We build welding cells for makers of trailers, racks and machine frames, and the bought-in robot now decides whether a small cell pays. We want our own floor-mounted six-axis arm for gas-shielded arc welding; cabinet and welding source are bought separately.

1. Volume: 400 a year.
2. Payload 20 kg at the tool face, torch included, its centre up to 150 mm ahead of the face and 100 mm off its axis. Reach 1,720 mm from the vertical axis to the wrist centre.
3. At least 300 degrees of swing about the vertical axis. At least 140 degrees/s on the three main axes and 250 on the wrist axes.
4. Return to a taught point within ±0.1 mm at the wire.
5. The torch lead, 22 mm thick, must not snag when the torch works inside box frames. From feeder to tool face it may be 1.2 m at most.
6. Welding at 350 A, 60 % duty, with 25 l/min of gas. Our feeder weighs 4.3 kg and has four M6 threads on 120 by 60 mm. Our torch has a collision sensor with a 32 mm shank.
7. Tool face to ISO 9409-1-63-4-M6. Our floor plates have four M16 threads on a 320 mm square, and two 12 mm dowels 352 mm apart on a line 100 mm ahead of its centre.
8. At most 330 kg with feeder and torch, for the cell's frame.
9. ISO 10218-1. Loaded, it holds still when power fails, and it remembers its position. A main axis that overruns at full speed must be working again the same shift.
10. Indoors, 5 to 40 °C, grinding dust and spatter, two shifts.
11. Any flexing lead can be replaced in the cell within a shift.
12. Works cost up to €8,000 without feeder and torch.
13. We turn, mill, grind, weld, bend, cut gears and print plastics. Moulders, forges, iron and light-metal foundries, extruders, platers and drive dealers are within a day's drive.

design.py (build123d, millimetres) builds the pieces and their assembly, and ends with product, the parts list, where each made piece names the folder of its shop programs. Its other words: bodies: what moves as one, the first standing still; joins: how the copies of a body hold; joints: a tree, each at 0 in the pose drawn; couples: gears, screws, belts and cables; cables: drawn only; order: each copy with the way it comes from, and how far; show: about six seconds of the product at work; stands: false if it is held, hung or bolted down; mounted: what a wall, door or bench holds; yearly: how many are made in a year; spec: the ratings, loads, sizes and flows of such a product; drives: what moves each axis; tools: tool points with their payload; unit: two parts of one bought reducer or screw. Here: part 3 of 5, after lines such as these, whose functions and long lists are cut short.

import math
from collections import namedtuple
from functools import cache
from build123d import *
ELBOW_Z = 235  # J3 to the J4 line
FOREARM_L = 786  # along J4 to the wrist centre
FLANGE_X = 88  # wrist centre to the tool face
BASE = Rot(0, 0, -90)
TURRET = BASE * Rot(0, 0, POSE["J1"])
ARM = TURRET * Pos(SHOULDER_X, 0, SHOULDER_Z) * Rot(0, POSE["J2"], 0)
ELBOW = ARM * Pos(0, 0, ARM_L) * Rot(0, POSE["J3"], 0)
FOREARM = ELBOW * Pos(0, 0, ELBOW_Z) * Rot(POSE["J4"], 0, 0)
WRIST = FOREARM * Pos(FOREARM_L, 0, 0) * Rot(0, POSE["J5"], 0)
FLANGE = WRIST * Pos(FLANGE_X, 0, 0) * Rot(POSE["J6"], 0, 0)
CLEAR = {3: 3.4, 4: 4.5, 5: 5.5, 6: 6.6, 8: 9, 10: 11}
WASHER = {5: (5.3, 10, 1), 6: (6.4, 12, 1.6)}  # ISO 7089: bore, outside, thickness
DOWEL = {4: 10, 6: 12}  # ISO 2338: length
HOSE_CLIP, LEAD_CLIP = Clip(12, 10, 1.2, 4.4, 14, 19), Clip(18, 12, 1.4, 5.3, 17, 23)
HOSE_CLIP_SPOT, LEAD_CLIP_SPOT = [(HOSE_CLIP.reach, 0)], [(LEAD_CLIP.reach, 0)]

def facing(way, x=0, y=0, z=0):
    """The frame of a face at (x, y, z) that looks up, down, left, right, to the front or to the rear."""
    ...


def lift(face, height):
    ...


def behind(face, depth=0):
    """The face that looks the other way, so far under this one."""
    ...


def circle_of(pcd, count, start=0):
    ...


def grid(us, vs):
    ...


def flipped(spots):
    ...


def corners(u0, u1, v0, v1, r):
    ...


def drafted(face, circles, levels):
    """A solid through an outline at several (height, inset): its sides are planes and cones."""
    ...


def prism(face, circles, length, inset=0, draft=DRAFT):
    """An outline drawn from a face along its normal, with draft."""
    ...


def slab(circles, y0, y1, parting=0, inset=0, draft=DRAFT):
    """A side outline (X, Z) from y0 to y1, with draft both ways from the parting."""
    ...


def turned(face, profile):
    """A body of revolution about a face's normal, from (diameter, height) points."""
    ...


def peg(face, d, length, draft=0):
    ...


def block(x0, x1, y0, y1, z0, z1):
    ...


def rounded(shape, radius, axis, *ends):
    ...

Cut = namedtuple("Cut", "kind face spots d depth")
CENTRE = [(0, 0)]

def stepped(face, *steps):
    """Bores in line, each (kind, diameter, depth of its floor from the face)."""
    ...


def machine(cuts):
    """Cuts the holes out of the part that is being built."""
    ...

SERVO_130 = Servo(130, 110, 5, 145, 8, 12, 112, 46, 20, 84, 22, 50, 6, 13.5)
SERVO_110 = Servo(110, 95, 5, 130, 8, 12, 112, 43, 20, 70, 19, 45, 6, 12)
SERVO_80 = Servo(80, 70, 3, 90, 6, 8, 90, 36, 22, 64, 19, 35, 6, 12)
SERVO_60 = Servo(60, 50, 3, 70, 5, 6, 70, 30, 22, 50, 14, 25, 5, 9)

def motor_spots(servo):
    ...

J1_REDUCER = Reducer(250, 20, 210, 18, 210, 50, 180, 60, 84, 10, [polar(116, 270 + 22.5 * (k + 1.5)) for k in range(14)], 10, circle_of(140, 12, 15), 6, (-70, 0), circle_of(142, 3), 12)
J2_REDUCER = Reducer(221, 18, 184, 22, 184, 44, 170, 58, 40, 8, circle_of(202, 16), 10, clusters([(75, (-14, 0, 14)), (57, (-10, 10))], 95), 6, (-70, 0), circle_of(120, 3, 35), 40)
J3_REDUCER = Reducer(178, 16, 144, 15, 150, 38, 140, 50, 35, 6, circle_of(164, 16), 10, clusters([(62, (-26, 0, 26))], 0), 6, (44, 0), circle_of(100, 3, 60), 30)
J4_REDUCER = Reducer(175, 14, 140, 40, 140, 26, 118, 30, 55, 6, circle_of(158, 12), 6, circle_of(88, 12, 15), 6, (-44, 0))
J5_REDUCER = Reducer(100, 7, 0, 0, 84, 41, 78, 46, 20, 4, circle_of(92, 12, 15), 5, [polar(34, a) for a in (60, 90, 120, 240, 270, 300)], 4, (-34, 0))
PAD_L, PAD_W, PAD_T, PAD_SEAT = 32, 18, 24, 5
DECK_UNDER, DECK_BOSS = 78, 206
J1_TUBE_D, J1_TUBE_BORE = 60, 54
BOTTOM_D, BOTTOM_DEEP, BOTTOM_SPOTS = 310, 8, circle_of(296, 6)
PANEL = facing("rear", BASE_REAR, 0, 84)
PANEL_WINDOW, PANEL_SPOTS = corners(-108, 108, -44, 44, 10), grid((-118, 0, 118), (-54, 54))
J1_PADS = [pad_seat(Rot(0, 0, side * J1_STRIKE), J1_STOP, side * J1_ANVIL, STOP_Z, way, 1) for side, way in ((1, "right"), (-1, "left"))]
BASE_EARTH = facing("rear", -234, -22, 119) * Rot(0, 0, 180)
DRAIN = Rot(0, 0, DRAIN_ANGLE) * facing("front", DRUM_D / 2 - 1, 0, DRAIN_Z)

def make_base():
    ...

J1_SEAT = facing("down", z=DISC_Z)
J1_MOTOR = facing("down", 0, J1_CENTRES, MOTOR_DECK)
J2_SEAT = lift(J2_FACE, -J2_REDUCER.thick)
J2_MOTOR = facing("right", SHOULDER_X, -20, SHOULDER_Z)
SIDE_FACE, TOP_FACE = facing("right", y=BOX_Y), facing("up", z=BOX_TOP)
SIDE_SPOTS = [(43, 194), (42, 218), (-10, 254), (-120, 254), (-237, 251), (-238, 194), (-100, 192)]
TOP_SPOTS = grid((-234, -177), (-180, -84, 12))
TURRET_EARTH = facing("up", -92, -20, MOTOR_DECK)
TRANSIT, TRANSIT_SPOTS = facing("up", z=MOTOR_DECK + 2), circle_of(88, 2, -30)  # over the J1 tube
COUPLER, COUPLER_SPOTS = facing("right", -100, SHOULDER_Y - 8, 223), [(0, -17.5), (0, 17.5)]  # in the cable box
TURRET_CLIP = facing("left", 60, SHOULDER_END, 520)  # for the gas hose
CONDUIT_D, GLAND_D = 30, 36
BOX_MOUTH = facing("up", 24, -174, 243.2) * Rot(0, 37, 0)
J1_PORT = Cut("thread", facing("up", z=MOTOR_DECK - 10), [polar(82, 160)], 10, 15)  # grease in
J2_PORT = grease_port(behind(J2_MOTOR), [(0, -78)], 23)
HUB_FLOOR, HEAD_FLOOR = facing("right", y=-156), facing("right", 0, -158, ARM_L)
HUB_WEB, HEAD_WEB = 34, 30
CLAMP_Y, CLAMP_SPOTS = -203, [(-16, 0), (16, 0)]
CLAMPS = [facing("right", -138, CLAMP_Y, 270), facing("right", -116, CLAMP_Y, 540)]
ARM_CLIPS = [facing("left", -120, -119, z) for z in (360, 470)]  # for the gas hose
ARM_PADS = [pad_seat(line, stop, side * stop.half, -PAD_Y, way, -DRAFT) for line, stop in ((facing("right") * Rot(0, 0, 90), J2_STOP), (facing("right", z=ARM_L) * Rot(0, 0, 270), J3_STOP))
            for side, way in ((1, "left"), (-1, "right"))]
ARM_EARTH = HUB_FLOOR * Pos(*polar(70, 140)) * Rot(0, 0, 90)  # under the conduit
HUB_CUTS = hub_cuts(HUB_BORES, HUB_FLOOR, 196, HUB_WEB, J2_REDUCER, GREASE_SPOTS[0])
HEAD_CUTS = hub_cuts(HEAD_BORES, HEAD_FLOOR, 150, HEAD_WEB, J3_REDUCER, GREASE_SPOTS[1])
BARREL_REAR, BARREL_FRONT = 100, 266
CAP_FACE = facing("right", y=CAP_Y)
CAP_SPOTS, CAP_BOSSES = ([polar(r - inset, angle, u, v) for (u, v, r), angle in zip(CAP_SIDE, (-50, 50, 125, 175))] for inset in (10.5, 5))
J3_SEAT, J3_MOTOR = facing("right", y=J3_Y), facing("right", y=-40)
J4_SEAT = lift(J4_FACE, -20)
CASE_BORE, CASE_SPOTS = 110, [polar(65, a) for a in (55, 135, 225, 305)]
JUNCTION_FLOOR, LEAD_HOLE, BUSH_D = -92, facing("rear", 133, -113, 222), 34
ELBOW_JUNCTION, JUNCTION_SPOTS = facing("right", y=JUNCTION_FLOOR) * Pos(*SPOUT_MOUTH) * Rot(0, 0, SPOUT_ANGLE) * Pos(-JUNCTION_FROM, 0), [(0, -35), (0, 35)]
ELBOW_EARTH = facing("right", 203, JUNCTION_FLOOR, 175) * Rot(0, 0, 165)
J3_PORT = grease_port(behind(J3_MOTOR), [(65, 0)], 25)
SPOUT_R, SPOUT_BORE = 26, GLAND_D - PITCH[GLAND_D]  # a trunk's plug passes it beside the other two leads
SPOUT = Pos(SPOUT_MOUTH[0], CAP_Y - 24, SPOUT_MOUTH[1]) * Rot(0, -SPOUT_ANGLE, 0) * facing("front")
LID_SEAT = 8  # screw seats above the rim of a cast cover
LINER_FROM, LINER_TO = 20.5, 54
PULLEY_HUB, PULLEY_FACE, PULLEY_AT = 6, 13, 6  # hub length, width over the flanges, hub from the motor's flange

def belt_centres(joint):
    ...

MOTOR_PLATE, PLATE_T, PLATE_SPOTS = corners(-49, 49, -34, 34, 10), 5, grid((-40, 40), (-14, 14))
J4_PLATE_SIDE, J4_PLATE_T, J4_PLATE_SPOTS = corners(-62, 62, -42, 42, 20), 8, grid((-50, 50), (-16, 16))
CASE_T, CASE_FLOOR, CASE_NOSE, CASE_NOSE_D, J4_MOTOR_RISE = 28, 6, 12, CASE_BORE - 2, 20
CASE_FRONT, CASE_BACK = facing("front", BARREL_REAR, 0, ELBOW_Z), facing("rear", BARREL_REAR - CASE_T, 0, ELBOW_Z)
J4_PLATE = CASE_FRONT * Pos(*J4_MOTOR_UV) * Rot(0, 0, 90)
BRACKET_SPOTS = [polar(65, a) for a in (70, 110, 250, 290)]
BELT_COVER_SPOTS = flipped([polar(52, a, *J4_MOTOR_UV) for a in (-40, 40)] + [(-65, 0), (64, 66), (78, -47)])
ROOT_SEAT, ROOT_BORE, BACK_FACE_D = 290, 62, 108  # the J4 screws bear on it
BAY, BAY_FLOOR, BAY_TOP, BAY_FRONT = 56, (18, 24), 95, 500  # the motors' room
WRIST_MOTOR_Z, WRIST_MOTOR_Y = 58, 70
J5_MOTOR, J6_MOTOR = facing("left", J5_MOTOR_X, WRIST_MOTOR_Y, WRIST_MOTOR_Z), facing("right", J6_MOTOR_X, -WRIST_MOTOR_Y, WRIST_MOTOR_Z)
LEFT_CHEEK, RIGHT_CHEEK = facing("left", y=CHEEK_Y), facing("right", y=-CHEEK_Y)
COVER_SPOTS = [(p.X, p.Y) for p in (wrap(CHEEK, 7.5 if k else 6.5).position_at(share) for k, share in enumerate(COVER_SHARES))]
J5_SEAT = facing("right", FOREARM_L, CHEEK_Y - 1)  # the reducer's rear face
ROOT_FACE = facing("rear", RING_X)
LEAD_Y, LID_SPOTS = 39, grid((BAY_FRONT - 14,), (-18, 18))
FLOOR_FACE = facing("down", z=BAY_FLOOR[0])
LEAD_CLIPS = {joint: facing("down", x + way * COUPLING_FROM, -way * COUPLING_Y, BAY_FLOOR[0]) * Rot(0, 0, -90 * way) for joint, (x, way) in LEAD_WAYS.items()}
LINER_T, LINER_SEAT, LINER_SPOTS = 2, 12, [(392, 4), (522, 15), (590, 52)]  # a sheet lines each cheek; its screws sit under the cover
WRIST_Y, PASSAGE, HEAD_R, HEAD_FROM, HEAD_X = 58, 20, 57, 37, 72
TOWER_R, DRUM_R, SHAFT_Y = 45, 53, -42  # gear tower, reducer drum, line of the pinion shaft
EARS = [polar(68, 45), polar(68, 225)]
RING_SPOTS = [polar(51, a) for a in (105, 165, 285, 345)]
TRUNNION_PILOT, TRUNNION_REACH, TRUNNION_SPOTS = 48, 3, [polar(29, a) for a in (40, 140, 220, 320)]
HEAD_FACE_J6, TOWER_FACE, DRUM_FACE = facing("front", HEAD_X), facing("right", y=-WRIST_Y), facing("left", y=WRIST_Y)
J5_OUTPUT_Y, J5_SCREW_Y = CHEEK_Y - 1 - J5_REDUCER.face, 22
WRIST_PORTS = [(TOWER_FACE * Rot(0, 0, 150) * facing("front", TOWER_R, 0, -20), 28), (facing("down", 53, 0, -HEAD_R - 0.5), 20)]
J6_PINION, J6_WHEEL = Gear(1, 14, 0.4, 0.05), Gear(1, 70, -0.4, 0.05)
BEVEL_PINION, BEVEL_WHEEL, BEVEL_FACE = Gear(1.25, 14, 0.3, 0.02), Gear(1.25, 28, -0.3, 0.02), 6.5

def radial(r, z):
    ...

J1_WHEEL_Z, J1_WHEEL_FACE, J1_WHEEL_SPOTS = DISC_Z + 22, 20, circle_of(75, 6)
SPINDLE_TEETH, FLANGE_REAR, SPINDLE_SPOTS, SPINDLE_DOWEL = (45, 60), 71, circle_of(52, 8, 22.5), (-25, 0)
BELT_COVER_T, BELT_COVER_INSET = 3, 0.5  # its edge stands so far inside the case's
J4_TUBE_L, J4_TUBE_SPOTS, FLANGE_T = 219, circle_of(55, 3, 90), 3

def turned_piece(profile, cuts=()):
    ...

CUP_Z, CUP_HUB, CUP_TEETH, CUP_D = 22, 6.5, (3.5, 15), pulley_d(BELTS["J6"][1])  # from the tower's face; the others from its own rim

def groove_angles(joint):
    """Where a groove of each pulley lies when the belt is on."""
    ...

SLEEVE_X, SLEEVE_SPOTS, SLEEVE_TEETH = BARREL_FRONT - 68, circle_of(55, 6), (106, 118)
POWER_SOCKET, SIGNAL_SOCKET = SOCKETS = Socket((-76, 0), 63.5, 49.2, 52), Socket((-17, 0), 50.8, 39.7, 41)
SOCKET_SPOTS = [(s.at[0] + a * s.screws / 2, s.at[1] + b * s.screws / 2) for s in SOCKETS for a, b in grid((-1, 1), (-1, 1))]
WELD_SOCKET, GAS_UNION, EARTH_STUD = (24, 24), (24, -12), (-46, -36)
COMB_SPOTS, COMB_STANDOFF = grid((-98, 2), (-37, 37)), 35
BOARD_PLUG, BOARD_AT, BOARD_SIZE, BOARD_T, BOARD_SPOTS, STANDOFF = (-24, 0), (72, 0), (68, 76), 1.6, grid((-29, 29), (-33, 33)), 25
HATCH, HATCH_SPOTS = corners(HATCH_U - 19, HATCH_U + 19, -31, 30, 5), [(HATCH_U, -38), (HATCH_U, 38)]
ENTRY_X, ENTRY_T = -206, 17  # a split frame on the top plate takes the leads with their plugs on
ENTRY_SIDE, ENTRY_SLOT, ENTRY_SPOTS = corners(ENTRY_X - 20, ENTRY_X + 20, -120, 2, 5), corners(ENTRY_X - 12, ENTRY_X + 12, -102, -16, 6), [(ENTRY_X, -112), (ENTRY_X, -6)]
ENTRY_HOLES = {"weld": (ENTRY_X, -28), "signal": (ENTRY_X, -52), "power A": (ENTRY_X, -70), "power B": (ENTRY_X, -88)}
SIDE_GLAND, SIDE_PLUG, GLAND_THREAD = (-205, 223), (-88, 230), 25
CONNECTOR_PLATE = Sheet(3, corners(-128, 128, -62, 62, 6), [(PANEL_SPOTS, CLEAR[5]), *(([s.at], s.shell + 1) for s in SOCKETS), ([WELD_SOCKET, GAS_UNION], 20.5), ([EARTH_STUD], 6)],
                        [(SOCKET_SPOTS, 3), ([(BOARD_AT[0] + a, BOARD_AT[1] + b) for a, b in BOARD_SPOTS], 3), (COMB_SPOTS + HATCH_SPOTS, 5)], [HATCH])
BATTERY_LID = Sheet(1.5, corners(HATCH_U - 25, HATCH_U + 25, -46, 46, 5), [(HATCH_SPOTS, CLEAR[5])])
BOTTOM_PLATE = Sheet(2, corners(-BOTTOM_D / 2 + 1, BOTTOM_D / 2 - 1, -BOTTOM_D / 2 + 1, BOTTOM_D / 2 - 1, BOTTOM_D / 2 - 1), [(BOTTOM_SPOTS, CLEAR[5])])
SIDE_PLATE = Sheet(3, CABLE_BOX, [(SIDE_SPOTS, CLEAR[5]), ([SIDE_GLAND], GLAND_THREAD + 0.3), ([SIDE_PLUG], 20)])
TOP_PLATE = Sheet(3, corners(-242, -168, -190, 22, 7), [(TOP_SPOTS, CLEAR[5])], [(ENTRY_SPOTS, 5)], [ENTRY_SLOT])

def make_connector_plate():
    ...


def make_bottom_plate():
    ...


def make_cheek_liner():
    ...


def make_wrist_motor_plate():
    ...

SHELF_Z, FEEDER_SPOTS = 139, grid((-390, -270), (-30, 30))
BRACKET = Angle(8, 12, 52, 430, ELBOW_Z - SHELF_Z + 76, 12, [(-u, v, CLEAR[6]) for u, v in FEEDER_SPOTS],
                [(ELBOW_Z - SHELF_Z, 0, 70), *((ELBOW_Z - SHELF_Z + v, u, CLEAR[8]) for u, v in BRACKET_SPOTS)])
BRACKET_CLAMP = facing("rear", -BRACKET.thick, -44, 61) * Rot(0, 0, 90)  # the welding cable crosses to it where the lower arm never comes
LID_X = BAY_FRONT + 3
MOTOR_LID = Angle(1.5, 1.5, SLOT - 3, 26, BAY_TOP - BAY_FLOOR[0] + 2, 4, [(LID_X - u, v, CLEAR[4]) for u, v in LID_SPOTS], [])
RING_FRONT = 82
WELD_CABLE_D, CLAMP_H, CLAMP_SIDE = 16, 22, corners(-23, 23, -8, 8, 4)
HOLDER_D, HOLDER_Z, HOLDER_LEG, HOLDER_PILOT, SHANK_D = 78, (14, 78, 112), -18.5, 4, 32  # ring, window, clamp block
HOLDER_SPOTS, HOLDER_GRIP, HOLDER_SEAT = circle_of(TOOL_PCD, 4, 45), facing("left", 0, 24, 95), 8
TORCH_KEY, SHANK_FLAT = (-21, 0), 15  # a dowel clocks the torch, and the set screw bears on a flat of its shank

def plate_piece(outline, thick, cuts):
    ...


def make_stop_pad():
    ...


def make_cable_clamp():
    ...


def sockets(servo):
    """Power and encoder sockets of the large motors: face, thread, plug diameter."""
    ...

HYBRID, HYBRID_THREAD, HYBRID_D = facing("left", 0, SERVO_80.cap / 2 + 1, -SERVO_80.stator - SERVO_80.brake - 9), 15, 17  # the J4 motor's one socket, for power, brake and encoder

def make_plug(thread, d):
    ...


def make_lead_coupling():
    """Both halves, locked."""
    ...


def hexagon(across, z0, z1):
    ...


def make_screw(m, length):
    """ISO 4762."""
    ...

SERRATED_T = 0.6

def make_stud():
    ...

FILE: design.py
def make_earth_nut():
    """ISO 4032, M6."""
    with BuildPart() as nut:
        add(hexagon(10, 0, 5.2))
        add(turned(Location(), [(6, 0), (10, 0), (12, 0.8), (12, 4.4), (10, 5.2), (6, 5.2)]), mode=Mode.INTERSECT)
    return nut.part


def clip_axis(clip):
    return clip.d / 2 + clip.thick


def clip_legs(clip):
    return 2 * clip.thick + 0.2


@cache
def make_clip(clip):
    """Its lower leg lies on z = 0, and its loop runs along Y."""
    t, axis = clip.thick, clip_axis(clip)
    loop, bend, upper = axis - t / 2, 1 + t / 2, clip_legs(clip) - t / 2
    fall = math.degrees(math.asin((axis - upper - bend) / (loop + bend)))
    knee = (loop + bend) * math.cos(math.radians(fall))
    with BuildPart() as band:
        with BuildLine(Plane.XZ) as path:
            Line((clip.end, t / 2), (0, t / 2))
            CenterArc((0, axis), loop, -90, -270 - fall)
            CenterArc((knee, upper + bend), bend, 180 - fall, 90 + fall)
            Line((knee, upper), (clip.end, upper))
        with BuildSketch(Plane((clip.end, 0, t / 2), (0, 1, 0), (-1, 0, 0))):
            Rectangle(clip.wide, t)
        sweep(path=path.line)
        machine([Cut("drill", facing("up", z=clip_legs(clip)), [(clip.reach, 0)], clip.hole, clip_legs(clip))])
        fillet(band.edges().filter_by(Axis.Z).group_by(Axis.X)[-1], 0.4 * clip.wide)
    return band.part


SPRING_PIN_D = 3  # nominal diameter: that of the drilled hole
SPRING_PIN_L = 18  # length
SPRING_PIN_WALL = 0.6  # wall thickness
SPRING_PIN_CHAMFER = 0.6  # length of the tapered ends
SPRING_PIN_SLOT = 0.36  # slot width, fitted


def make_spring_pin_pin():
    with BuildPart() as pin:
        with Locations((0, 0, -SPRING_PIN_L / 2)):
            Cylinder(SPRING_PIN_D / 2, SPRING_PIN_L)
            chamfer(pin.edges().filter_by(GeomType.CIRCLE), SPRING_PIN_CHAMFER, 0.5 * SPRING_PIN_WALL)
            Cylinder(SPRING_PIN_D / 2 - SPRING_PIN_WALL, SPRING_PIN_L, mode=Mode.SUBTRACT)
        with Locations((0, -SPRING_PIN_D / 2, -SPRING_PIN_L / 2)):
            Box(SPRING_PIN_SLOT, SPRING_PIN_D, SPRING_PIN_L, mode=Mode.SUBTRACT)
    return pin.part


LUG_T = 1.7


def make_earth_lug():
    with BuildPart() as lug:
        add(prism(Location(), [(0, 0, 5), (10, 0, 2.5)], LUG_T, draft=0))
        add(turned(facing("front", 0, 0, 2.75), [(0, 10), (5.5, 10), (5.5, 18), (3.8, 18), (3.8, 11), (0, 11)]))
        machine([Cut("drill", facing("up", z=LUG_T), CENTRE, 6.4, LUG_T)])
    return lug.part


def make_eye_bolt():
    """DIN 580, M12."""
    with BuildPart() as eye:
        add(turned(Location(), [(0, -20), (12, -20), (12, 0), (30, 0), (30, 3), (20, 9), (0, 9)]))
        add(Solid.make_torus(21, 5.5, Plane.XZ.shift_origin((0, 0, 28))))
    return eye.part


CONDUIT_BORE, GLAND_H, GLAND_NUT = 26, 27, 3.5


def make_conduit_gland():
    """Its two halves close round the slit conduit once the plugs are through; claws and seal grip it."""
    return turned_piece([(CONDUIT_BORE, -14), (GLAND_D - 1.5, -14), (GLAND_D, -13), (GLAND_D, 0), (GLAND_D + 8, 0), (GLAND_D + 8, 6), (GLAND_D + 2, 10), (CONDUIT_D, 10), (CONDUIT_D, -11), (CONDUIT_BORE, -11)])


@cache
def make_cable_gland(d):
    """Drawn as tightened on its cable."""
    with BuildPart() as gland:
        add(turned(Location(), [(18, -8), (GLAND_THREAD - 1.5, -8), (GLAND_THREAD, -7), (GLAND_THREAD, 0), (27, 0), (27, GLAND_H - 7), (d + 4, GLAND_H), (d, GLAND_H), (d, 12), (18, 8)]))
        add([hexagon(29, z0, z1) - turned(Location(), [(0, z0), (20, z0), (20, z1), (0, z1)]) for z0, z1 in ((0, 6), (8, 16))])
    return gland.part


# Leads by their diameter: those that rise through J1, with their places in it, and those that leave the elbow's junction, in turn round its bush.
EARTH_D, TRUNK_D = 3.6, 10
RISERS = {"weld": (WELD_CABLE_D, (-13, 5)), "power A": (TRUNK_D, (-11, -11)), "power B": (TRUNK_D, (0, -16)), "signal": (TRUNK_D, (0, -4)), "gas": (12, (14, -5)), "J1 power": (9, (-3, 16)), "J2 power": (9, (7, 7)),
          "J1 encoder": (6, (7, 17)), "J2 encoder": (6, (16, 9)), "earth": (EARTH_D, (11, -16))}
TRUNKS = dict(zip(("signal", "power A", "power B"), circle_of(12, 3, 90)))  # their places in the conduit
COMB_HOLES = {"weld": WELD_SOCKET, "gas": GAS_UNION, "power A": (-82, -10), "power B": (-69, -10), "J1 power": (-82, 10), "J2 power": (-69, 10), "earth": (-62, 0),
              "signal": (-17, -7), "J1 encoder": (-23, 7), "J2 encoder": (-11, 7), "base earth": (-89, 0)}
LEAD_D = {name: d for name, (d, _) in RISERS.items()} | {"base earth": EARTH_D}
BRANCHES = {"J5": 9, "J3 power": 8, "J4": 9, "J3 encoder": 6, "J6": 9, "feeder": 7}
BUSH_SPOTS, TRANSIT_T = dict(zip(BRANCHES, circle_of(20, 6))), 10


def lead_plate(outline, thick, screws, m, holes):
    """A split frame whose rubber inserts grip and seal each lead."""
    top = facing("up", z=thick)
    return plate_piece(outline, thick, [Cut("drill", top, screws, CLEAR[m], thick), *(Cut("drill", top, [spot], LEAD_D[name], thick) for name, spot in holes.items())])


def make_cable_transit():
    """It holds the leads on the turret."""
    outline = [circle for spot in TRANSIT_SPOTS for circle in ((*spot, 7), (0, 0, J1_TUBE_D / 2 + 1))]
    return lead_plate(outline, TRANSIT_T, TRANSIT_SPOTS, 4, {name: spot for name, (_, spot) in RISERS.items()})


def make_lead_comb():
    """It holds the leads behind their sockets, and comes out with the connector plate."""
    return lead_plate(corners(-104, 37, -42, 42, 5), TRANSIT_T, COMB_SPOTS, 5, COMB_HOLES)


def make_cable_entry():
    return lead_plate(ENTRY_SIDE, ENTRY_T, ENTRY_SPOTS, 5, ENTRY_HOLES)


def make_lead_bush():
    with BuildPart() as bush:
        add(turned(Location(), [(0, -13), (BUSH_D - 1, -13), (BUSH_D + 0.5, -11), (BUSH_D + 0.5, 0), (BUSH_D + 4, 0), (BUSH_D + 4, 3), (0, 3)]))
        machine([Cut("drill", Pos(0, 0, 3), [BUSH_SPOTS[name]], d, 16) for name, d in BRANCHES.items()])
    return bush.part


def make_spout_liner():
    return turned_piece([(CONDUIT_BORE + 2, -LINER_TO), (SPOUT_BORE - 1, -LINER_TO), (SPOUT_BORE + 0.5, 2 - LINER_TO), (SPOUT_BORE + 0.5, -LINER_FROM), (CONDUIT_BORE + 2, -LINER_FROM)])


HOLE_PLUG_HOLE = 20  # hole in the panel
HOLE_PLUG_HEAD = 24  # head diameter
HOLE_PLUG_TALL = 1.5  # head height above the panel
HOLE_PLUG_CROWN = 0.3  # how much of that is domed
HOLE_PLUG_DEEP = 8.7  # depth behind the panel's front
HOLE_PLUG_PANEL_MIN = 0.8  # thinnest panel
HOLE_PLUG_PANEL_MAX = 3.2  # thickest panel
HOLE_PLUG_WALL = 1.2  # finger thickness
HOLE_PLUG_FINGERS = 6  # fingers


def make_hole_plug_plug():
    ball = (HOLE_PLUG_HEAD ** 2 / 4 + HOLE_PLUG_CROWN ** 2) / (2 * HOLE_PLUG_CROWN)
    shank, barb = HOLE_PLUG_HOLE / 2 - 0.05, HOLE_PLUG_HOLE / 2 + 0.2 + HOLE_PLUG_HOLE * 0.01
    with BuildPart() as plug:
        with Locations((0, 0, HOLE_PLUG_TALL / 2)):
            Cylinder(HOLE_PLUG_HEAD / 2, HOLE_PLUG_TALL)
        with Locations((0, 0, HOLE_PLUG_TALL - ball)):
            Sphere(ball, mode=Mode.INTERSECT)  # the head's crown
        with Locations((0, 0, -HOLE_PLUG_DEEP / 2)):
            Cylinder(shank - 0.5, HOLE_PLUG_DEEP)
        with Locations((0, 0, -HOLE_PLUG_PANEL_MIN / 4)):
            Cylinder(shank, HOLE_PLUG_PANEL_MIN / 2)
        with Locations((0, 0, -(HOLE_PLUG_PANEL_MIN / 2 + HOLE_PLUG_PANEL_MAX + 0.6) / 2)):
            Cone(barb, shank, HOLE_PLUG_PANEL_MAX + 0.6 - HOLE_PLUG_PANEL_MIN / 2)  # long ramp: wedges behind thin and thick panels
        with Locations((0, 0, -(HOLE_PLUG_PANEL_MAX + 0.6 + HOLE_PLUG_DEEP) / 2)):
            Cone(shank - 0.5, barb, HOLE_PLUG_DEEP - HOLE_PLUG_PANEL_MAX - 0.6)
        with Locations((0, 0, -HOLE_PLUG_DEEP / 2)):
            Cylinder(shank - HOLE_PLUG_WALL, HOLE_PLUG_DEEP, mode=Mode.SUBTRACT)
        with Locations((0, 0, -HOLE_PLUG_DEEP / 2 - 0.4)):
            with PolarLocations(HOLE_PLUG_HOLE / 2, HOLE_PLUG_FINGERS):
                Box(HOLE_PLUG_HOLE * 0.5, 0.8 + HOLE_PLUG_HOLE * 0.06, HOLE_PLUG_DEEP - 0.8, mode=Mode.SUBTRACT)  # slots between the fingers
    return plug.part


HOSE_D, TEE_SIDE, TEE_TOP = 12, facing("right", 0, -28, 19), facing("up", z=47)


def make_hose_tee():
    """Its blind seat blanks the threaded port, so the gas goes from the side port to the top one."""
    with BuildPart() as tee:
        add(turned(Location(), [(0, -8), (12, -8), (12, 0), (19, 0), (19, 47), (0, 47)]))
        add(hexagon(21, 0, 7))
        add(peg(behind(TEE_SIDE), 18, 28))
        machine([*stepped(TEE_TOP, ("bore", HOSE_D, 16), ("bore", 7, 55)), *stepped(TEE_SIDE, ("bore", HOSE_D, 16), ("bore", 6, 28))])
    return tee.part


def make_gas_union():
    with BuildPart() as union:
        add(turned(Location(), [(0, -24), (18, -24), (20, -23), (20, 0), (19, 0), (19, 18), (0, 18)]))
        add(hexagon(24, 0, 6))
        machine(stepped(facing("up", z=18), ("bore", HOSE_D, 16), ("bore", 9, 26), ("bore", HOSE_D, 42)))
    return union.part


def make_panel_socket(size):
    half, shell = size.flange / 2, size.shell
    with BuildPart() as socket:
        add(prism(Location(), corners(-half, half, -half, half, 4), FLANGE_T, draft=0))
        add(turned(Location(), [(0, -22), (shell - 4, -22), (shell, -16), (shell, 22), (shell - 5, 22), (shell - 5, 8), (0, 8)]))
        add(block(-1.5, 1.5, shell / 2 - 4.5, shell / 2 - 2, 8, 20))  # key
        machine([Cut("drill", Pos(0, 0, FLANGE_T), grid(*[(-size.screws / 2, size.screws / 2)] * 2), CLEAR[3], FLANGE_T)])
    return socket.part


def make_weld_socket():
    return turned_piece([(0, -24), (18, -24), (20, -23), (20, 0), (28, 0), (28, 16), (13, 16), (13, 2), (0, 2)])


def make_nut(m, across, height):
    with BuildPart() as nut:
        add(hexagon(across, 0, height))
        machine([Cut("drill", facing("up", z=height), CENTRE, m, height)])
    return nut.part

# Each trunk has a latching plug of 15 poles at both ends. The turret's coupler and the elbow's junction are drawn with these in their sockets, 12 apart
TRUNK_PLUG, TRUNK_PLUG_L, SOCKET_T = corners(-11, 11, -7, 7, 2), 26, 8
TAIL = SOCKET_T + TRUNK_PLUG_L
COUPLINGS = {name: [facing(way, side * TAIL, 0, 42 + 26 * k) for way, side in (("rear", -1), ("front", 1))] for k, name in enumerate(TRUNKS)}
INLETS = {name: facing("front", TAIL, v, height) for name, (v, height) in zip(TRUNKS, ((0, 80), (-17, 54), (17, 54)))}  # above the rim of the junction's pocket
OUTLET = ELBOW_JUNCTION.inverse() * lift(LEAD_HOLE, -39)  # the six branches are moulded in


def trunk_plug(tail):
    return drafted(behind(tail), TRUNK_PLUG, [(0, 1.5), (6, 0), (TRUNK_PLUG_L + 1, 0)])


def make_trunk_coupler():
    with BuildPart() as coupler:
        add(prism(Location(), corners(-5, 5, -22, 22, 3), FLANGE_T, draft=0))
        add(prism(Location(), corners(-SOCKET_T, SOCKET_T, -13, 13, 1), 103, draft=0))
        add([trunk_plug(tail) for tails in COUPLINGS.values() for tail in tails])
        machine([Cut("drill", Pos(0, 0, FLANGE_T), COUPLER_SPOTS, CLEAR[4], FLANGE_T)])
    return coupler.part


def make_junction():
    with BuildPart() as junction:
        add(prism(Location(), corners(-4, 4, -39, 39, 3), FLANGE_T, draft=0))
        add(prism(Location(), corners(-SOCKET_T, SOCKET_T, -30, 30, 1), 63, draft=0))
        add(prism(Location(), corners(-SOCKET_T, SOCKET_T, -13, 13, 1), 88, draft=0))
        add(peg(behind(OUTLET), BUSH_D, 34))
        add([trunk_plug(tail) for tail in INLETS.values()])
        machine([Cut("drill", Pos(0, 0, FLANGE_T), JUNCTION_SPOTS, CLEAR[3], FLANGE_T)])
    return junction.part


def make_standoff(m, across, length, stud):
    with BuildPart() as standoff:
        add(hexagon(across, 0, length))
        add(peg(facing("down"), m, stud))
        machine([Cut("drill", Pos(0, 0, length), CENTRE, m, 2 * m)])
    return standoff.part


# Wire feeder, in the bracket's frame: drive case, motor and torch socket.
FEED_Z, FEEDER_FRONT, FEEDER_REAR = ELBOW_Z - SHELF_Z, -235, -415
FEED_MOTOR, FEED_MOTOR_SPOTS = facing("rear", FEEDER_REAR, -40, 116), circle_of(72, 2, -35)
FEED_MOTOR_FLANGE = [(*FEED_MOTOR_SPOTS[0], 6), (0, 0, 31), (*FEED_MOTOR_SPOTS[1], 6), (0, 0, 31)]
WIRE_INLET = facing("rear", FEEDER_REAR, 0, FEED_Z)  # in line with the torch socket; the conduit from the user's drum snaps onto it
TERMINAL = facing("front", FEEDER_FRONT + 54, -40, FEED_Z - 20)  # for the welding cable
DOOR_SCREWS = [(FEEDER_FRONT - 30, 77), (FEEDER_REAR + 105, 44)]
FEED_SOCKET, FEED_SOCKET_SPOTS = facing("front", FEEDER_FRONT, 0, FEED_Z), grid((-42, 30), (-42, 6))


def make_feeder_case():
    with BuildPart() as case:
        low = BRACKET.thick + 12
        add(rounded(slab([(FEEDER_FRONT - 12, low, 12), (FEEDER_FRONT - 25, 112, 25), (FEEDER_REAR + 45, 96, 45), (FEEDER_REAR + 12, low, 12)], -66, 52, draft=0), 7, Axis.Y, 0, -1))
        add(rounded(slab(corners(FEEDER_REAR + 50, FEEDER_FRONT - 20, 34, 118, 10), -74, -60, draft=0), 3, Axis.Y, 0))  # door over the drive rolls
        for x in (FEEDER_REAR + 66, FEEDER_FRONT - 60):  # its hinges
            add(peg(facing("front", x, -70, 118), 8, 24))
        for spot in DOOR_SCREWS:
            add(turned(facing("right", y=-74) * Pos(*spot), [(0, 0), (10, 0), (10, 2), (7, 3), (0, 3)]))
        add(prism(lift(FEED_MOTOR, -45), FEED_MOTOR_FLANGE, 45, draft=0))
        add(turned(WIRE_INLET, [(0, -5), (16, -5), (16, 8), (12, 8), (12, 14), (10, 15), (10, 18), (12, 19), (12, 24), (0, 24)]))
        machine([Cut("drill", lift(WIRE_INLET, 24), CENTRE, 3, FEEDER_FRONT - FEEDER_REAR + 24),
                 Cut("drill", facing("down", z=BRACKET.thick), FEEDER_SPOTS, 6, 13), Cut("drill", FEED_MOTOR, FEED_MOTOR_SPOTS, 5, 13), Cut("drill", FEED_SOCKET, FEED_SOCKET_SPOTS, 5, 13)])
    return case.part


def make_feeder_motor():
    with BuildPart() as motor:
        add(prism(FEED_MOTOR, FEED_MOTOR_FLANGE, 6, draft=0))
        add(turned(FEED_MOTOR, [(0, 0), (60, 0), (60, 80), (54, 90), (0, 90)]))
        machine([Cut("drill", lift(FEED_MOTOR, 6), FEED_MOTOR_SPOTS, CLEAR[5], 6)])
    return motor.part


def make_feeder_socket():
    with BuildPart() as socket:
        add(prism(FEED_SOCKET, corners(-52, 40, -52, 16, 6), 6, draft=0))
        add(turned(FEED_SOCKET, [(0, 0), (30, 0), (30, 34), (52, 36), (52, 66), (40, 72), (32, 98), (0, 98)]))
        add(peg(behind(TERMINAL), WELD_CABLE_D, 54))
        machine([Cut("drill", lift(FEED_SOCKET, 6), FEED_SOCKET_SPOTS, CLEAR[5], 6), Cut("drill", lift(FEED_SOCKET, 98), CENTRE, 3, 98)])
    return socket.part


# MIG torch, from the tool face: lead connector, insulator, collision sensor, body, nut, neck, nozzle and contact tip.
# The connector's live stem runs to the neck inside the insulator and the plastic body, and touches neither the sensor's housing nor the bracket.
COLLAR_FROM, BODY_FROM, STEM_D, INSULATOR_D, LINER_D = 72, 150, 17, 21, 6
NUT_FROM, NECK_FROM, NECK_BEND, NECK_R, NECK_ANGLE, NECK_RUN, NOZZLE_L = 184, 214, 236, 60, 22, 24, 84
NOZZLE = Pos(0, -NECK_R, NECK_BEND) * Rot(NECK_ANGLE, 0, 0) * Pos(0, NECK_R, NECK_RUN)
BODY_RIBS = [(d - 2 * sunk, BODY_FROM + 5.5 * k + along) for k, d in enumerate((41, 41, 41, 40, 38)) for sunk, along in ((1, 0), (0, 1), (0, 4), (1, 5))]
TORCH = {"insulator": [(STEM_D, COLLAR_FROM), (31, COLLAR_FROM), (31, HOLDER_Z[1]), (INSULATOR_D, HOLDER_Z[1]), (INSULATOR_D, BODY_FROM), (STEM_D, BODY_FROM)],
         "body": [(STEM_D, BODY_FROM), *BODY_RIBS, (36, NUT_FROM), (STEM_D, NUT_FROM)],
         "nozzle": [(17, 0), (21, 0), (21, NOZZLE_L - 16), (18, NOZZLE_L), (15, NOZZLE_L), (17, NOZZLE_L - 16)],
         "tip": [(1.4, 14), (13, 14), (13, 50), (8, 52), (8, NOZZLE_L - 6), (5, NOZZLE_L - 2), (1.4, NOZZLE_L - 2)]}


def make_torch_part(name):
    return turned_piece(TORCH[name])


def sunk_screw(face, d):
    """A screw head that lies sunk in a bought part."""
    add(turned(face, [(0, 1), (d + 0.6, 1), (d + 0.6, -2.5), (d, -2.5), (d, -1), (0, -1)]), mode=Mode.SUBTRACT)
    add(face * hexagon(d / 2, -3, 0), mode=Mode.SUBTRACT)


def make_torch_connector():
    with BuildPart() as connector:
        add(turned(Location(), [(0, 34), (24, 34), (27, 37), (27, 54), (24, 55), (24, COLLAR_FROM), (STEM_D, COLLAR_FROM), (STEM_D, NUT_FROM), (0, NUT_FROM)]))
        add(hexagon(27, 57, COLLAR_FROM))
        sunk_screw(facing("left", 0, 13.5, 65), 7)
        machine([Cut("drill", facing("up", z=NUT_FROM), CENTRE, LINER_D, NUT_FROM)])
    return connector.part


def make_collision_sensor():
    _, tail, top = HOLDER_Z
    with BuildPart() as sensor:
        add(turned(Location(), [(INSULATOR_D, tail), (SHANK_D - 1, tail), (SHANK_D - 0.03, tail + 0.5), (SHANK_D - 0.03, top), (45, top), (47, top + 1), (47, BODY_FROM - 3), (44, BODY_FROM), (INSULATOR_D, BODY_FROM)]))
        add(HOLDER_GRIP * block(-12, 12, -7, 7, SHANK_FLAT - HOLDER_GRIP.position.Y, 0), mode=Mode.SUBTRACT)
        add(prism(facing("up", z=top), [(*TORCH_KEY, 2.01), (TORCH_KEY[0] - 6, 0, 2.01)], DOWEL[4] / 2 + 1, draft=0), mode=Mode.SUBTRACT)
        sunk_screw(Rot(0, 0, 110) * radial(23.5, top + 9), 5)
        add(prism(facing("up", z=BODY_FROM - 26), corners(18, 30, -7, 7, 2), 23, draft=0))  # clamp ear
        sunk_screw(facing("left", 26, 7, BODY_FROM - 14), 5)
    return sensor.part


def make_neck_nut():
    with BuildPart() as nut:
        add(hexagon(35, NUT_FROM, NECK_FROM))
        add(turned(Location(), [(STEM_D, NUT_FROM), (34, NUT_FROM), (40, NUT_FROM + 4), (40, NECK_FROM - 4), (32, NECK_FROM), (STEM_D, NECK_FROM)]), mode=Mode.INTERSECT)
        sunk_screw(Rot(0, 0, 210) * radial(17.5, NECK_FROM - 9), 4)
    return nut.part


def make_torch_neck():
    with BuildPart() as neck:
        with BuildLine() as path:
            lead = Line((0, 0, NUT_FROM), (0, 0, NECK_BEND))
            bend = TangentArc(lead @ 1, lift(NOZZLE, -NECK_RUN).position, tangent=lead % 1)
            Line(bend @ 1, lift(NOZZLE, 14).position)
        with BuildSketch(Plane.XY.offset(NUT_FROM)):
            Circle(STEM_D / 2)
            Circle(LINER_D / 2, mode=Mode.SUBTRACT)
        sweep(path=path.wire())
    return neck.part


# ---------------------------------------------------------------- where the parts lie
def belt_frame(motor, driven):
    """The motor's face, turned so that +X points at the driven axis."""
    to = (motor.inverse() * driven).position
    return motor * Rot(0, 0, math.degrees(math.atan2(to.Y, to.X)))


def spun(frame, angle):
    return frame * Rot(0, 0, angle)


PLACE_J1, PLACE_J2, PLACE_J3, PLACE_J4, PLACE_J5 = TURRET * J1_SEAT, TURRET * J2_SEAT, ELBOW * J3_SEAT, ELBOW * J4_SEAT, FOREARM * J5_SEAT
J1_OUTPUT, J2_OUTPUT, J3_OUTPUT = BASE * J1_SEAT, ARM * lift(HUB_FLOOR, -HUB_WEB - J2_REDUCER.face), ARM * lift(HEAD_FLOOR, -HEAD_WEB - J3_REDUCER.face)
J4_OUTPUT, J5_OUTPUT = FOREARM * Pos(0, 0, -ELBOW_Z) * J4_SEAT, WRIST * Pos(-FOREARM_L, 0, 0) * J5_SEAT
J4_PLATE_AT = ELBOW * behind(lift(J4_PLATE, J4_PLATE_T))
MOTOR = {"J1": TURRET * J1_MOTOR, "J2": spun(TURRET * J2_MOTOR, 90), "J3": spun(ELBOW * J3_MOTOR, -90), "J4": spun(J4_PLATE_AT, 90),
         "J5": FOREARM * J5_MOTOR, "J6": spun(FOREARM * J6_MOTOR, 180)}
SERVO = {"J1": SERVO_130, "J2": SERVO_130, "J3": SERVO_110, "J4": SERVO_80, "J5": SERVO_60, "J6": SERVO_60}
J4_SHIFT = J4_PLATE_T - PLATE_T  # its plate is thicker, so its pulley sits further out
BELT = {"J4": belt_frame(lift(MOTOR["J4"], J4_SHIFT), PLACE_J4), "J5": belt_frame(MOTOR["J5"], WRIST), "J6": belt_frame(MOTOR["J6"], WRIST)}
DRIVING = {j: spun(BELT[j], groove_angles(j)[0]) for j in BELT}
ROTOR = {**MOTOR, **DRIVING, "J4": lift(DRIVING["J4"], -J4_SHIFT)}
DRIVEN = {j: spun(BELT[j] * Pos(belt_centres(j), 0), groove_angles(j)[1]) for j in BELT}
SLEEVE_AT = lift(DRIVEN["J4"], BARREL_REAR + PLATE_T - SLEEVE_X)
CENTRE_GEAR = TURRET * facing("up", z=J1_WHEEL_Z)
TRUNNION_AT = WRIST * TOWER_FACE
CROSS_SHAFT = spun(WRIST * facing("right", y=SHAFT_Y), 180 / BEVEL_PINION.teeth)
J6_PULLEY = lift(DRIVEN["J6"], WRIST_Y + CUP_Z - WRIST_MOTOR_Y)
KEY_ANGLE = (CROSS_SHAFT.inverse() * J6_PULLEY).orientation.Z
PINION_SHAFT, J6_AXIS = spun(WRIST * facing("front", 0, SHAFT_Y), 180 / J6_PINION.teeth), WRIST * facing("front")
SPINDLE_AT = FLANGE * facing("front", -FLANGE_X)
TOOL = FLANGE * facing("front")
HOLDER = spun(TOOL, 45)
PANEL_AT, SIDE_AT, TOP_AT = BASE * PANEL, TURRET * SIDE_FACE, TURRET * TOP_FACE
BOARD, COMB = lift(PANEL_AT * Pos(*BOARD_AT), -STANDOFF - BOARD_T), lift(PANEL_AT, -COMB_STANDOFF - TRANSIT_T)
HATCH_AT, ENTRY_AT, STUD_AT = lift(PANEL_AT, CONNECTOR_PLATE.thick), lift(TOP_AT, TOP_PLATE.thick), behind(PANEL_AT * Pos(*EARTH_STUD))
BRACKET_AT = ELBOW * Pos(BARREL_REAR - CASE_T - BELT_COVER_T, 0, SHELF_Z)
LID_AT = FOREARM * Pos(LID_X, 0, BAY_FLOOR[0] - MOTOR_LID.thick)
COVER_AT, J4_TUBE_AT = ELBOW * CASE_BACK, ELBOW * lift(CASE_BACK, BELT_COVER_T)
EARTHS = [BASE * BASE_EARTH, TURRET * TURRET_EARTH, ARM * ARM_EARTH, ELBOW * ELBOW_EARTH, spun(STUD_AT, 180)]  # on the four castings and the connector plate, whose seats are masked from the paint
BONDED = {"Battery lid": (lift(HATCH_AT, BATTERY_LID.thick), HATCH_SPOTS), "Side plate": (lift(SIDE_AT, SIDE_PLATE.thick), SIDE_SPOTS), "Top plate": (ENTRY_AT, TOP_SPOTS)}  # earthed through serrated washers
SERRATED = [(name, face * Pos(*spot)) for name, (face, spots) in BONDED.items() for spot in spots]
PORTS = [link * tap.face * Pos(*tap.spots[0]) for link, tap in ((ARM, HUB_CUTS[-2]), (ARM, HEAD_CUTS[-2]), (TURRET, J1_PORT), (TURRET, J2_PORT[0]), (ELBOW, J3_PORT[0]))]
JUNCTION_AT = ELBOW * ELBOW_JUNCTION
PULLEYS = [lift(frame, PULLEY_AT) for frame in (DRIVING["J4"], DRIVING["J5"], DRIVEN["J5"], DRIVING["J6"])]
HYBRID_AT = spun(MOTOR["J4"] * HYBRID, -90)
LEAD_COUPLINGS = {joint: FOREARM * face * facing("right", z=clip_axis(LEAD_CLIP)) for joint, face in LEAD_CLIPS.items()}
GLAND_AT = SIDE_AT * Pos(*SIDE_GLAND, SIDE_PLATE.thick)
PADS = [*(BASE * seat for seat in J1_PADS), *(ARM * seat for seat in ARM_PADS)]
HOSE_CLIPS = [TURRET * TURRET_CLIP, *(ARM * face for face in ARM_CLIPS)]
CABLE_CLAMPS = [*(ARM * face for face in CLAMPS), BRACKET_AT * BRACKET_CLAMP]
ROOT_SEAT_AT, J5_SCREW_SEAT = FOREARM * facing("front", ROOT_SEAT), WRIST * facing("right", y=J5_SCREW_Y)
BIG_MOTORS = ("J1", "J2", "J3")


def over(frame, spots):
    return [frame * Pos(*spot) for spot in spots]


def output_dowel(output, reducer):
    return output * Pos(*reducer.dowel_spot, reducer.face - DOWEL[reducer.dowel] / 2)


def copies(name, *numbers):
    return [f"{name}-{n}" for n in numbers]


def firsts(*names):
    return [f"{name}-1" for name in names]


# The places of each size, and the screws of each body. All are class 12.9, set with thread-locker; in or on aluminium they are tightened as class 8.8.
SCREWS, CARRIED = {}, {}


def bolt(body, face, spots, m, length):
    """Enters a set of socket screws whose heads bear on a face, and gives the step that fits them."""
    places = SCREWS.setdefault((m, length), [])
    names = [f"Screw M{m}x{length}-{len(places) + k + 1}" for k in range(len(spots))]
    places += over(face, spots)
    CARRIED.setdefault(body, []).extend(names)
    return put(names, face, length + m + 2)


def normal(frame):
    return list(Plane(frame).z_dir)


def put(names, frame, travel):
    """A step of the assembly: the copies come in against the frame's normal."""
    return {"put": [names] if isinstance(names, str) else names, "from": normal(frame), "travel": travel}


def group(name, steps, frame, travel):
    return [{"group": name, "steps": [{"put": steps[0]}, *steps[1:]]}, put("@" + name, frame, travel)]


def motor_parts(joint):
    size, number = SERVO[joint].frame, [j for j in SERVO if SERVO[j] == SERVO[joint]].index(joint) + 1
    return [f"Motor {size} {part}-{number}" for part in ("stator", "brake", "encoder", "rotor")]


def reducer_parts(joint):
    return [f"{joint} reducer {part}-1" for part in ("case", "output", "input", "O-ring")[:4 if joint in BIG_MOTORS else 3]]


def doweled(joint, place):
    """A reducer on the bench, where its dowel is pressed in."""
    return [reducer_parts(joint), put(f"Output dowel-{joint[1]}", place, 10)]


def rings(name, number=1):
    return [f"{name} outer ring-{number}", f"{name} inner ring-{number}"]


def motor_screws(joint, body, length):
    return bolt(body, behind(MOTOR[joint], SERVO[joint].flange), motor_spots(SERVO[joint]), SERVO[joint].screw, length)


def case_screws(body, place, reducer, length):
    return bolt(body, lift(place, reducer.thick), reducer.spots, reducer.screw, length)


def plugs(joint):
    number = BIG_MOTORS.index(joint) + 1
    return [put(f"{name} plug-{number}", MOTOR[joint] * face, 14) for name, (face, _, _) in zip(("Power", "Encoder"), sockets(SERVO[joint]))]


def belt_motor(joint, body, length, plate, pulley, set_screw):
    """A small motor on its plate, with its pulley."""
    return [motor_parts(joint), put(plate, MOTOR[joint], 30), motor_screws(joint, body, length), put(pulley, MOTOR[joint], 30), put(set_screw, ROTOR[joint] * facing("front"), 8)]


def earth(number, body, travel):
    return [put(f"Earth lug-{number}", EARTHS[number - 1], travel), bolt(body, lift(EARTHS[number - 1], LUG_T), CENTRE, 6, 10)]


def stop_pads(body, *numbers):
    return [step for n in numbers for step in (put(f"Stop pad-{n}", PADS[n - 1], 10), bolt(body, lift(PADS[n - 1], PAD_SEAT), CENTRE, 4, 10))]


def bonded(body, plate, length):
    """A plate's screws, each on a serrated washer."""
    face, spots = BONDED[plate]
    return [put([f"Serrated washer-{k + 1}" for k, (name, _) in enumerate(SERRATED) if name == plate], face, 4), bolt(body, lift(face, SERRATED_T), spots, 5, length)]


def hose_clips(body, *numbers):
    return [step for n in numbers for step in (put(f"Hose clip-{n}", HOSE_CLIPS[n - 1], 10), bolt(body, lift(HOSE_CLIPS[n - 1], clip_legs(HOSE_CLIP)), HOSE_CLIP_SPOT, 4, 10))]


def lead_coupling(joint, number):
    face = FOREARM * LEAD_CLIPS[joint]
    return [*group(f"{joint} coupling", [[f"Lead coupling-{number}"], put(f"Lead clip-{number}", LEAD_COUPLINGS[joint], 35)], face, 70), bolt("forearm", lift(face, clip_legs(LEAD_CLIP)), LEAD_CLIP_SPOT, 5, 8)]


def cable_clamp(body, number, length):
    return [put(f"Cable clamp-{number}", CABLE_CLAMPS[number - 1], 10), bolt(body, lift(CABLE_CLAMPS[number - 1], CLAMP_H - 5), CLAMP_SPOTS, 5, length)]


def belt_on(joint):
    """An endless belt is laid round the motor's pulley while the motor is loose, and slides onto the driven one. The plate is then pulled with a spring balance and screwed down"""
    return {"put": [f"{joint} belt-1"], "in_place": "wound"}


TORCH_PARTS = firsts("Torch connector", "Torch insulator", "Collision sensor", "Torch body", "Neck nut", "Torch neck", "Gas nozzle", "Contact tip")
FEEDER_PARTS = firsts("Feeder case", "Feeder motor", "Feeder socket")
ROOT_WASHERS, WRIST_WASHERS = (copies(f"Washer M{r.out_screw}", *range(1, len(r.out_spots) + 1)) for r in (J4_REDUCER, J5_REDUCER))
UP = BASE * facing("up")
# Liquid gasket seals the reducers' output faces, the J1 motor's flange, the J1 tube, the plugs, and every plate, cap and cover.
ORDER = [
    {"put": ["Base-1"]},
    put("J1 seal-1", UP, 70), put(copies("Deck plug", *range(1, 7)), UP, 70), put("Drain plug-1", BASE * DRAIN, 18),
    *stop_pads("base", 1, 2), *earth(1, "base", 60),
    *group("connector panel", [
        ["Connector plate-1"], put("Earth stud-1", PANEL_AT, 14), put("Earth lug-5", STUD_AT, 12), put("Earth nut-1", STUD_AT, 10),
        put(firsts("Power socket", "Signal socket", "Welding socket", "Gas union"), PANEL_AT, 30), put(copies("Socket nut", 1, 2), behind(PANEL_AT), 25),
        bolt("base", lift(HATCH_AT, FLANGE_T), SOCKET_SPOTS, 3, 6),
        put(copies("Standoff", 1, 2, 3, 4), behind(BOARD), 8), put("Battery board-1", behind(BOARD), 20), bolt("base", behind(BOARD), BOARD_SPOTS, 3, 6),
        put(copies("Comb standoff", 1, 2, 3, 4), behind(COMB), 10), put("Lead comb-1", behind(COMB), 10), bolt("base", behind(COMB), COMB_SPOTS, 5, 16)], PANEL_AT, 60),
    bolt("base", HATCH_AT, PANEL_SPOTS, 5, 10), put("Battery lid-1", PANEL_AT, 10), *bonded("base", "Battery lid", 8),
    *group("turret", [
        ["Turret-1"], put("J1 tube-1", PLACE_J1, 80),
        *group("J1 gearing", [*doweled("J1", PLACE_J1), *group("centre gear", [["Centre gear-1"], put(rings("Centre gear bearing"), UP, 20)], UP, 10),
                              bolt("J1 centre gear", lift(CENTRE_GEAR, 28), J1_WHEEL_SPOTS, 5, 35)], PLACE_J1, 145),
        case_screws("turret", PLACE_J1, J1_REDUCER, 35)], UP, 85),
    bolt("base", BASE * facing("down", z=DECK_UNDER), J1_REDUCER.out_spots, 10, 40),
    put("J1 liner-1", UP, 160), put("Cable transit-1", UP, 20), bolt("turret", TURRET * lift(TRANSIT, TRANSIT_T), TRANSIT_SPOTS, 4, 16),
    put("Bottom plate-1", PLACE_J1, 12), bolt("base", BASE * facing("down", z=BOTTOM_DEEP - BOTTOM_PLATE.thick), BOTTOM_SPOTS, 5, 8),
    put("Grease plug-3", UP, 12), put("Grease plug-4", behind(PLACE_J2), 12), *earth(2, "turret", 15),
    *group("J1 motor", [motor_parts("J1"), put("J1 pinion-1", MOTOR["J1"], 45), put("Set screw M6-1", MOTOR["J1"] * facing("front"), 10)], UP, 440),
    motor_screws("J1", "turret", 25), *plugs("J1"),
    put("J2 seal-1", PLACE_J2, 60), *group("J2 gearing", doweled("J2", PLACE_J2), PLACE_J2, 60), case_screws("turret", PLACE_J2, J2_REDUCER, 30), *hose_clips("turret", 1),
    put(motor_parts("J2"), behind(MOTOR["J2"]), 200), motor_screws("J2", "turret", 22), *plugs("J2"),
    put("Hose tee-1", UP, 25), put("Conduit gland-1", TURRET * BOX_MOUTH, 25),
    put("Trunk coupler-1", SIDE_AT, 120), bolt("turret", TURRET * lift(COUPLER, FLANGE_T), COUPLER_SPOTS, 4, 10),
    *group("box side", [["Side plate-1"], put(["Cable gland 16-1", "Hole plug-1"], SIDE_AT, 12), put("Gland nut-1", behind(SIDE_AT), 8)], SIDE_AT, 40),
    *bonded("turret", "Side plate", 10), put("Top plate-1", UP, 10), *bonded("turret", "Top plate", 10),
    put("Cable entry-1", UP, 10), bolt("turret", lift(ENTRY_AT, ENTRY_T), ENTRY_SPOTS, 5, 22), put(copies("Eye bolt", 1, 2), UP, 25),
    *group("lower arm", [["Lower arm-1"], *stop_pads("lower arm", 3, 4, 5, 6), *hose_clips("lower arm", 2, 3)], PLACE_J2, 50),
    bolt("lower arm", ARM * HUB_FLOOR, J2_REDUCER.out_spots, 10, 50), *earth(3, "lower arm", 30),
    *group("elbow", [
        ["Elbow-1"], put("J3 seal-1", PLACE_J3, 30), *group("J3 gearing", doweled("J3", PLACE_J3), PLACE_J3, 35), case_screws("elbow", PLACE_J3, J3_REDUCER, 30),
        put("Grease plug-5", behind(PLACE_J3), 12), put("Lead bush-1", COVER_AT, 15), put(motor_parts("J3"), behind(MOTOR["J3"]), 130), motor_screws("J3", "elbow", 25), *plugs("J3"),
        *group("J4 gearing", doweled("J4", PLACE_J4), PLACE_J4, 75), case_screws("elbow", PLACE_J4, J4_REDUCER, 30),
        put("Belt case-1", COVER_AT, 20),
        *group("J4 sleeve", [["Sleeve pulley-1"], put(rings("Sleeve bearing"), PLACE_J4, 110)], COVER_AT, 140),
        bolt("J4 input", lift(SLEEVE_AT, 6), SLEEVE_SPOTS, 4, 12), bolt("elbow", lift(COVER_AT, -8), CASE_SPOTS, 6, 30),
        *group("J4 motor", belt_motor("J4", "elbow", 14, "J4 motor plate-1", "J4 pulley-1", "Set screw M4-1"), PLACE_J4, 200),
        belt_on("J4"), bolt("elbow", ELBOW * lift(J4_PLATE, J4_PLATE_T), J4_PLATE_SPOTS, 6, 20), put("Hybrid plug-1", HYBRID_AT, 10),
        put("Belt cover-1", COVER_AT, 10), bolt("elbow", J4_TUBE_AT, BELT_COVER_SPOTS, 4, 10),
        put("J4 tube-1", COVER_AT, J4_TUBE_L + 5), bolt("elbow", lift(J4_TUBE_AT, FLANGE_T), J4_TUBE_SPOTS, 3, 6)], behind(PLACE_J3), 40),
    bolt("lower arm", ARM * HEAD_FLOOR, J3_REDUCER.out_spots, 10, 45), put(copies("Grease plug", 1, 2), PLACE_J2, 14),
    *group("forearm", [["Forearm-1"], put("J4 bush-1", FOREARM * ROOT_FACE, 25)], PLACE_J4, 30),
    put(ROOT_WASHERS, PLACE_J4, 4), bolt("forearm", lift(ROOT_SEAT_AT, WASHER[6][2]), J4_REDUCER.out_spots, 6, 25),
    put(copies("Cheek liner", 1, 2), FOREARM * FLOOR_FACE, 130),
    *(bolt("forearm", FOREARM * lift(face, -LINER_SEAT), spots, 3, 16) for face, spots in ((LEFT_CHEEK, flipped(LINER_SPOTS)), (RIGHT_CHEEK, LINER_SPOTS))),

    *group("wrist", [
        ["Wrist body-1"], put("Wrist dowel-1", behind(PLACE_J5), 40), put("J6 inner seal-1", J6_AXIS, 40),
        *group("J6 pinion", [["Pinion shaft-1"], put(rings("Needle bearing"), behind(J6_AXIS), 40), put(["Shaft spacer-1", "Outer spacer-1"], behind(J6_AXIS), 25),
                             put(rings("Shaft bearing"), behind(J6_AXIS), 20)], behind(J6_AXIS), 110),
        {"put": ["Bevel gear-1"], "path": [[-11 * v for v in normal(J6_AXIS)], [40 * v for v in normal(TRUNNION_AT)]]}, put("Cross pin-1", PINION_SHAFT * facing("rear"), 30),
        put("Sealing cap-1", behind(J6_AXIS), 20), *group("spindle", [["Spindle-1"], put("Dowel-1", J6_AXIS, 10)], J6_AXIS, 40), put(rings("J6 bearing"), J6_AXIS, 25),
        put("Wrist ring-1", J6_AXIS, 15), bolt("wrist", lift(J6_AXIS, RING_FRONT - 4.2), RING_SPOTS, 4, 16), bolt("wrist", lift(J6_AXIS, RING_FRONT - 5), EARS, 5, 12),
        put("J6 seal-1", J6_AXIS, 10), *group("tool flange", [["Tool flange-1"], put("Tool dowel-1", TOOL, 10)], J6_AXIS, 20), bolt("flange", lift(TOOL, -5), SPINDLE_SPOTS, 4, 20),
        *(put(f"Wrist plug-{k + 1}", WRIST * face, 10) for k, (face, _) in enumerate(WRIST_PORTS))], PLACE_J4, 160),
    put(reducer_parts("J5"), behind(PLACE_J5), 60), bolt("forearm", behind(PLACE_J5), J5_REDUCER.spots, 4, 14),
    put(WRIST_WASHERS, J5_SCREW_SEAT, 4), bolt("wrist", lift(J5_SCREW_SEAT, WASHER[5][2]), J5_REDUCER.out_spots, 5, 16),
    *group("trunnion", [
        ["Trunnion-1"], put(rings("Cheek bearing"), behind(TRUNNION_AT), 20),
        *group("cross shaft", [["Bevel pinion-1"], put("Shim-1", TRUNNION_AT, 36), put(rings("Cross bearing"), TRUNNION_AT, 36), put("Cross spacer-1", TRUNNION_AT, 26),
                               put(rings("Pulley bearing"), TRUNNION_AT, 20)], behind(TRUNNION_AT), 42),
        put("Key-1", J6_PULLEY * facing("front"), 6)], TRUNNION_AT, 35),
    bolt("wrist", lift(TRUNNION_AT, 12), TRUNNION_SPOTS, 4, 20),
    put("Pulley 50-1", TRUNNION_AT, 25), put("Set screw M4-5", J6_PULLEY * facing("front"), 36), put("Plain pulley 28-1", DRIVEN["J5"], 25), put("Set screw M4-3", DRIVEN["J5"] * facing("front"), 8),
    *group("J5 motor", [*belt_motor("J5", "forearm", 12, "Wrist motor plate-1", "Pulley 28-1", "Set screw M4-2"), belt_on("J5")], MOTOR["J5"], 135),
    bolt("forearm", lift(MOTOR["J5"], PLATE_T), PLATE_SPOTS, 5, 16),
    *group("J6 motor", [*belt_motor("J6", "forearm", 12, "Wrist motor plate-2", "Pulley 18-1", "Set screw M4-4"), belt_on("J6")], MOTOR["J6"], 135),
    bolt("forearm", lift(MOTOR["J6"], PLATE_T), PLATE_SPOTS, 5, 16),
    {"put": ["Motor lid-1"], "path": [[40 * v for v in normal(PLACE_J4)], [130 * v for v in normal(FOREARM)]]}, bolt("forearm", FOREARM * lift(FLOOR_FACE, MOTOR_LID.thick), LID_SPOTS, 4, 8),
    *lead_coupling("J5", 1), *lead_coupling("J6", 2),
    put("Right cover-1", FOREARM * RIGHT_CHEEK, 30), bolt("forearm", FOREARM * lift(RIGHT_CHEEK, LID_SEAT), COVER_SPOTS, 4, 16),
    put("Left cover-1", FOREARM * LEFT_CHEEK, 30), bolt("forearm", FOREARM * lift(LEFT_CHEEK, LID_SEAT), flipped(COVER_SPOTS), 4, 16),
    *earth(4, "elbow", 50), put("Junction-1", JUNCTION_AT, 50), bolt("elbow", lift(JUNCTION_AT, FLANGE_T), JUNCTION_SPOTS, 3, 10),
    *group("cap", [["Elbow cap-1"], put("Spout liner-1", ELBOW * SPOUT, 65), put("Conduit gland-2", ELBOW * SPOUT, 20)], PLACE_J3, 45), bolt("elbow", ELBOW * lift(CAP_FACE, LID_SEAT), CAP_SPOTS, 4, 16),
    put("Feeder bracket-1", COVER_AT, 20), bolt("elbow", lift(J4_TUBE_AT, BRACKET.thick), flipped(BRACKET_SPOTS), 8, 25), *cable_clamp("elbow", 3, 22),
    *group("feeder", [FEEDER_PARTS, bolt("elbow", BRACKET_AT * lift(FEED_MOTOR, 6), FEED_MOTOR_SPOTS, 5, 16), bolt("elbow", BRACKET_AT * lift(FEED_SOCKET, 6), FEED_SOCKET_SPOTS, 5, 16)], BRACKET_AT, 30),
    bolt("elbow", behind(BRACKET_AT), FEEDER_SPOTS, 6, 20),
    *cable_clamp("lower arm", 1, 25), *cable_clamp("lower arm", 2, 25),
    *group("torch bracket", [["Torch bracket-1"], put("Dowel-2", TOOL, 10)], TOOL, 12), bolt("flange", lift(HOLDER, HOLDER_SEAT), HOLDER_SPOTS, 6, 14),
    put(TORCH_PARTS, TOOL, 85), put("Set screw M8-1", HOLDER * HOLDER_GRIP, 12),
]


def screws(m, length):
    return [place * make_screw(m, length) for place in SCREWS[m, length]]


if __name__ == "__main__":
    gland, clamp, plate, lug, eye = make_conduit_gland(), make_cable_clamp(), make_wrist_motor_plate(), make_earth_lug(), make_eye_bolt()
    pad, liner, coupling = make_stop_pad(), make_cheek_liner(), make_lead_coupling()
    standoff, comb_standoff = make_standoff(3, 5.5, STANDOFF, 3), make_standoff(5, 8, COMB_STANDOFF, 8)
    power_plug, encoder_plug = (make_plug(*sizes[1:]) for sizes in sockets(SERVO_130))
    assembly = Compound(children=[
        BASE * make_base(),  # Base-1
        BASE * facing("down", z=BOTTOM_DEEP) * make_bottom_plate(),  # Bottom plate-1
        PANEL_AT * make_connector_plate(),  # Connector plate-1
        PANEL_AT * Pos(*POWER_SOCKET.at, 3) * make_panel_socket(POWER_SOCKET),  # Power socket-1
        PANEL_AT * Pos(*SIGNAL_SOCKET.at, 3) * make_panel_socket(SIGNAL_SOCKET),  # Signal socket-1
        PANEL_AT * Pos(*WELD_SOCKET, 3) * make_weld_socket(),  # Welding socket-1
        PANEL_AT * Pos(*GAS_UNION, 3) * make_gas_union(),  # Gas union-1
        *[behind(place) * make_nut(20, 26, 5) for place in over(PANEL_AT, [WELD_SOCKET, GAS_UNION])],  # Socket nut
        *[place * lug for place in EARTHS],  # Earth lug
        lift(STUD_AT, -CONNECTOR_PLATE.thick) * make_stud(),  # Earth stud-1
        lift(STUD_AT, LUG_T) * make_earth_nut(),  # Earth nut-1
        *[behind(place) * standoff for place in over(PANEL_AT * Pos(*BOARD_AT), BOARD_SPOTS)],  # Standoff
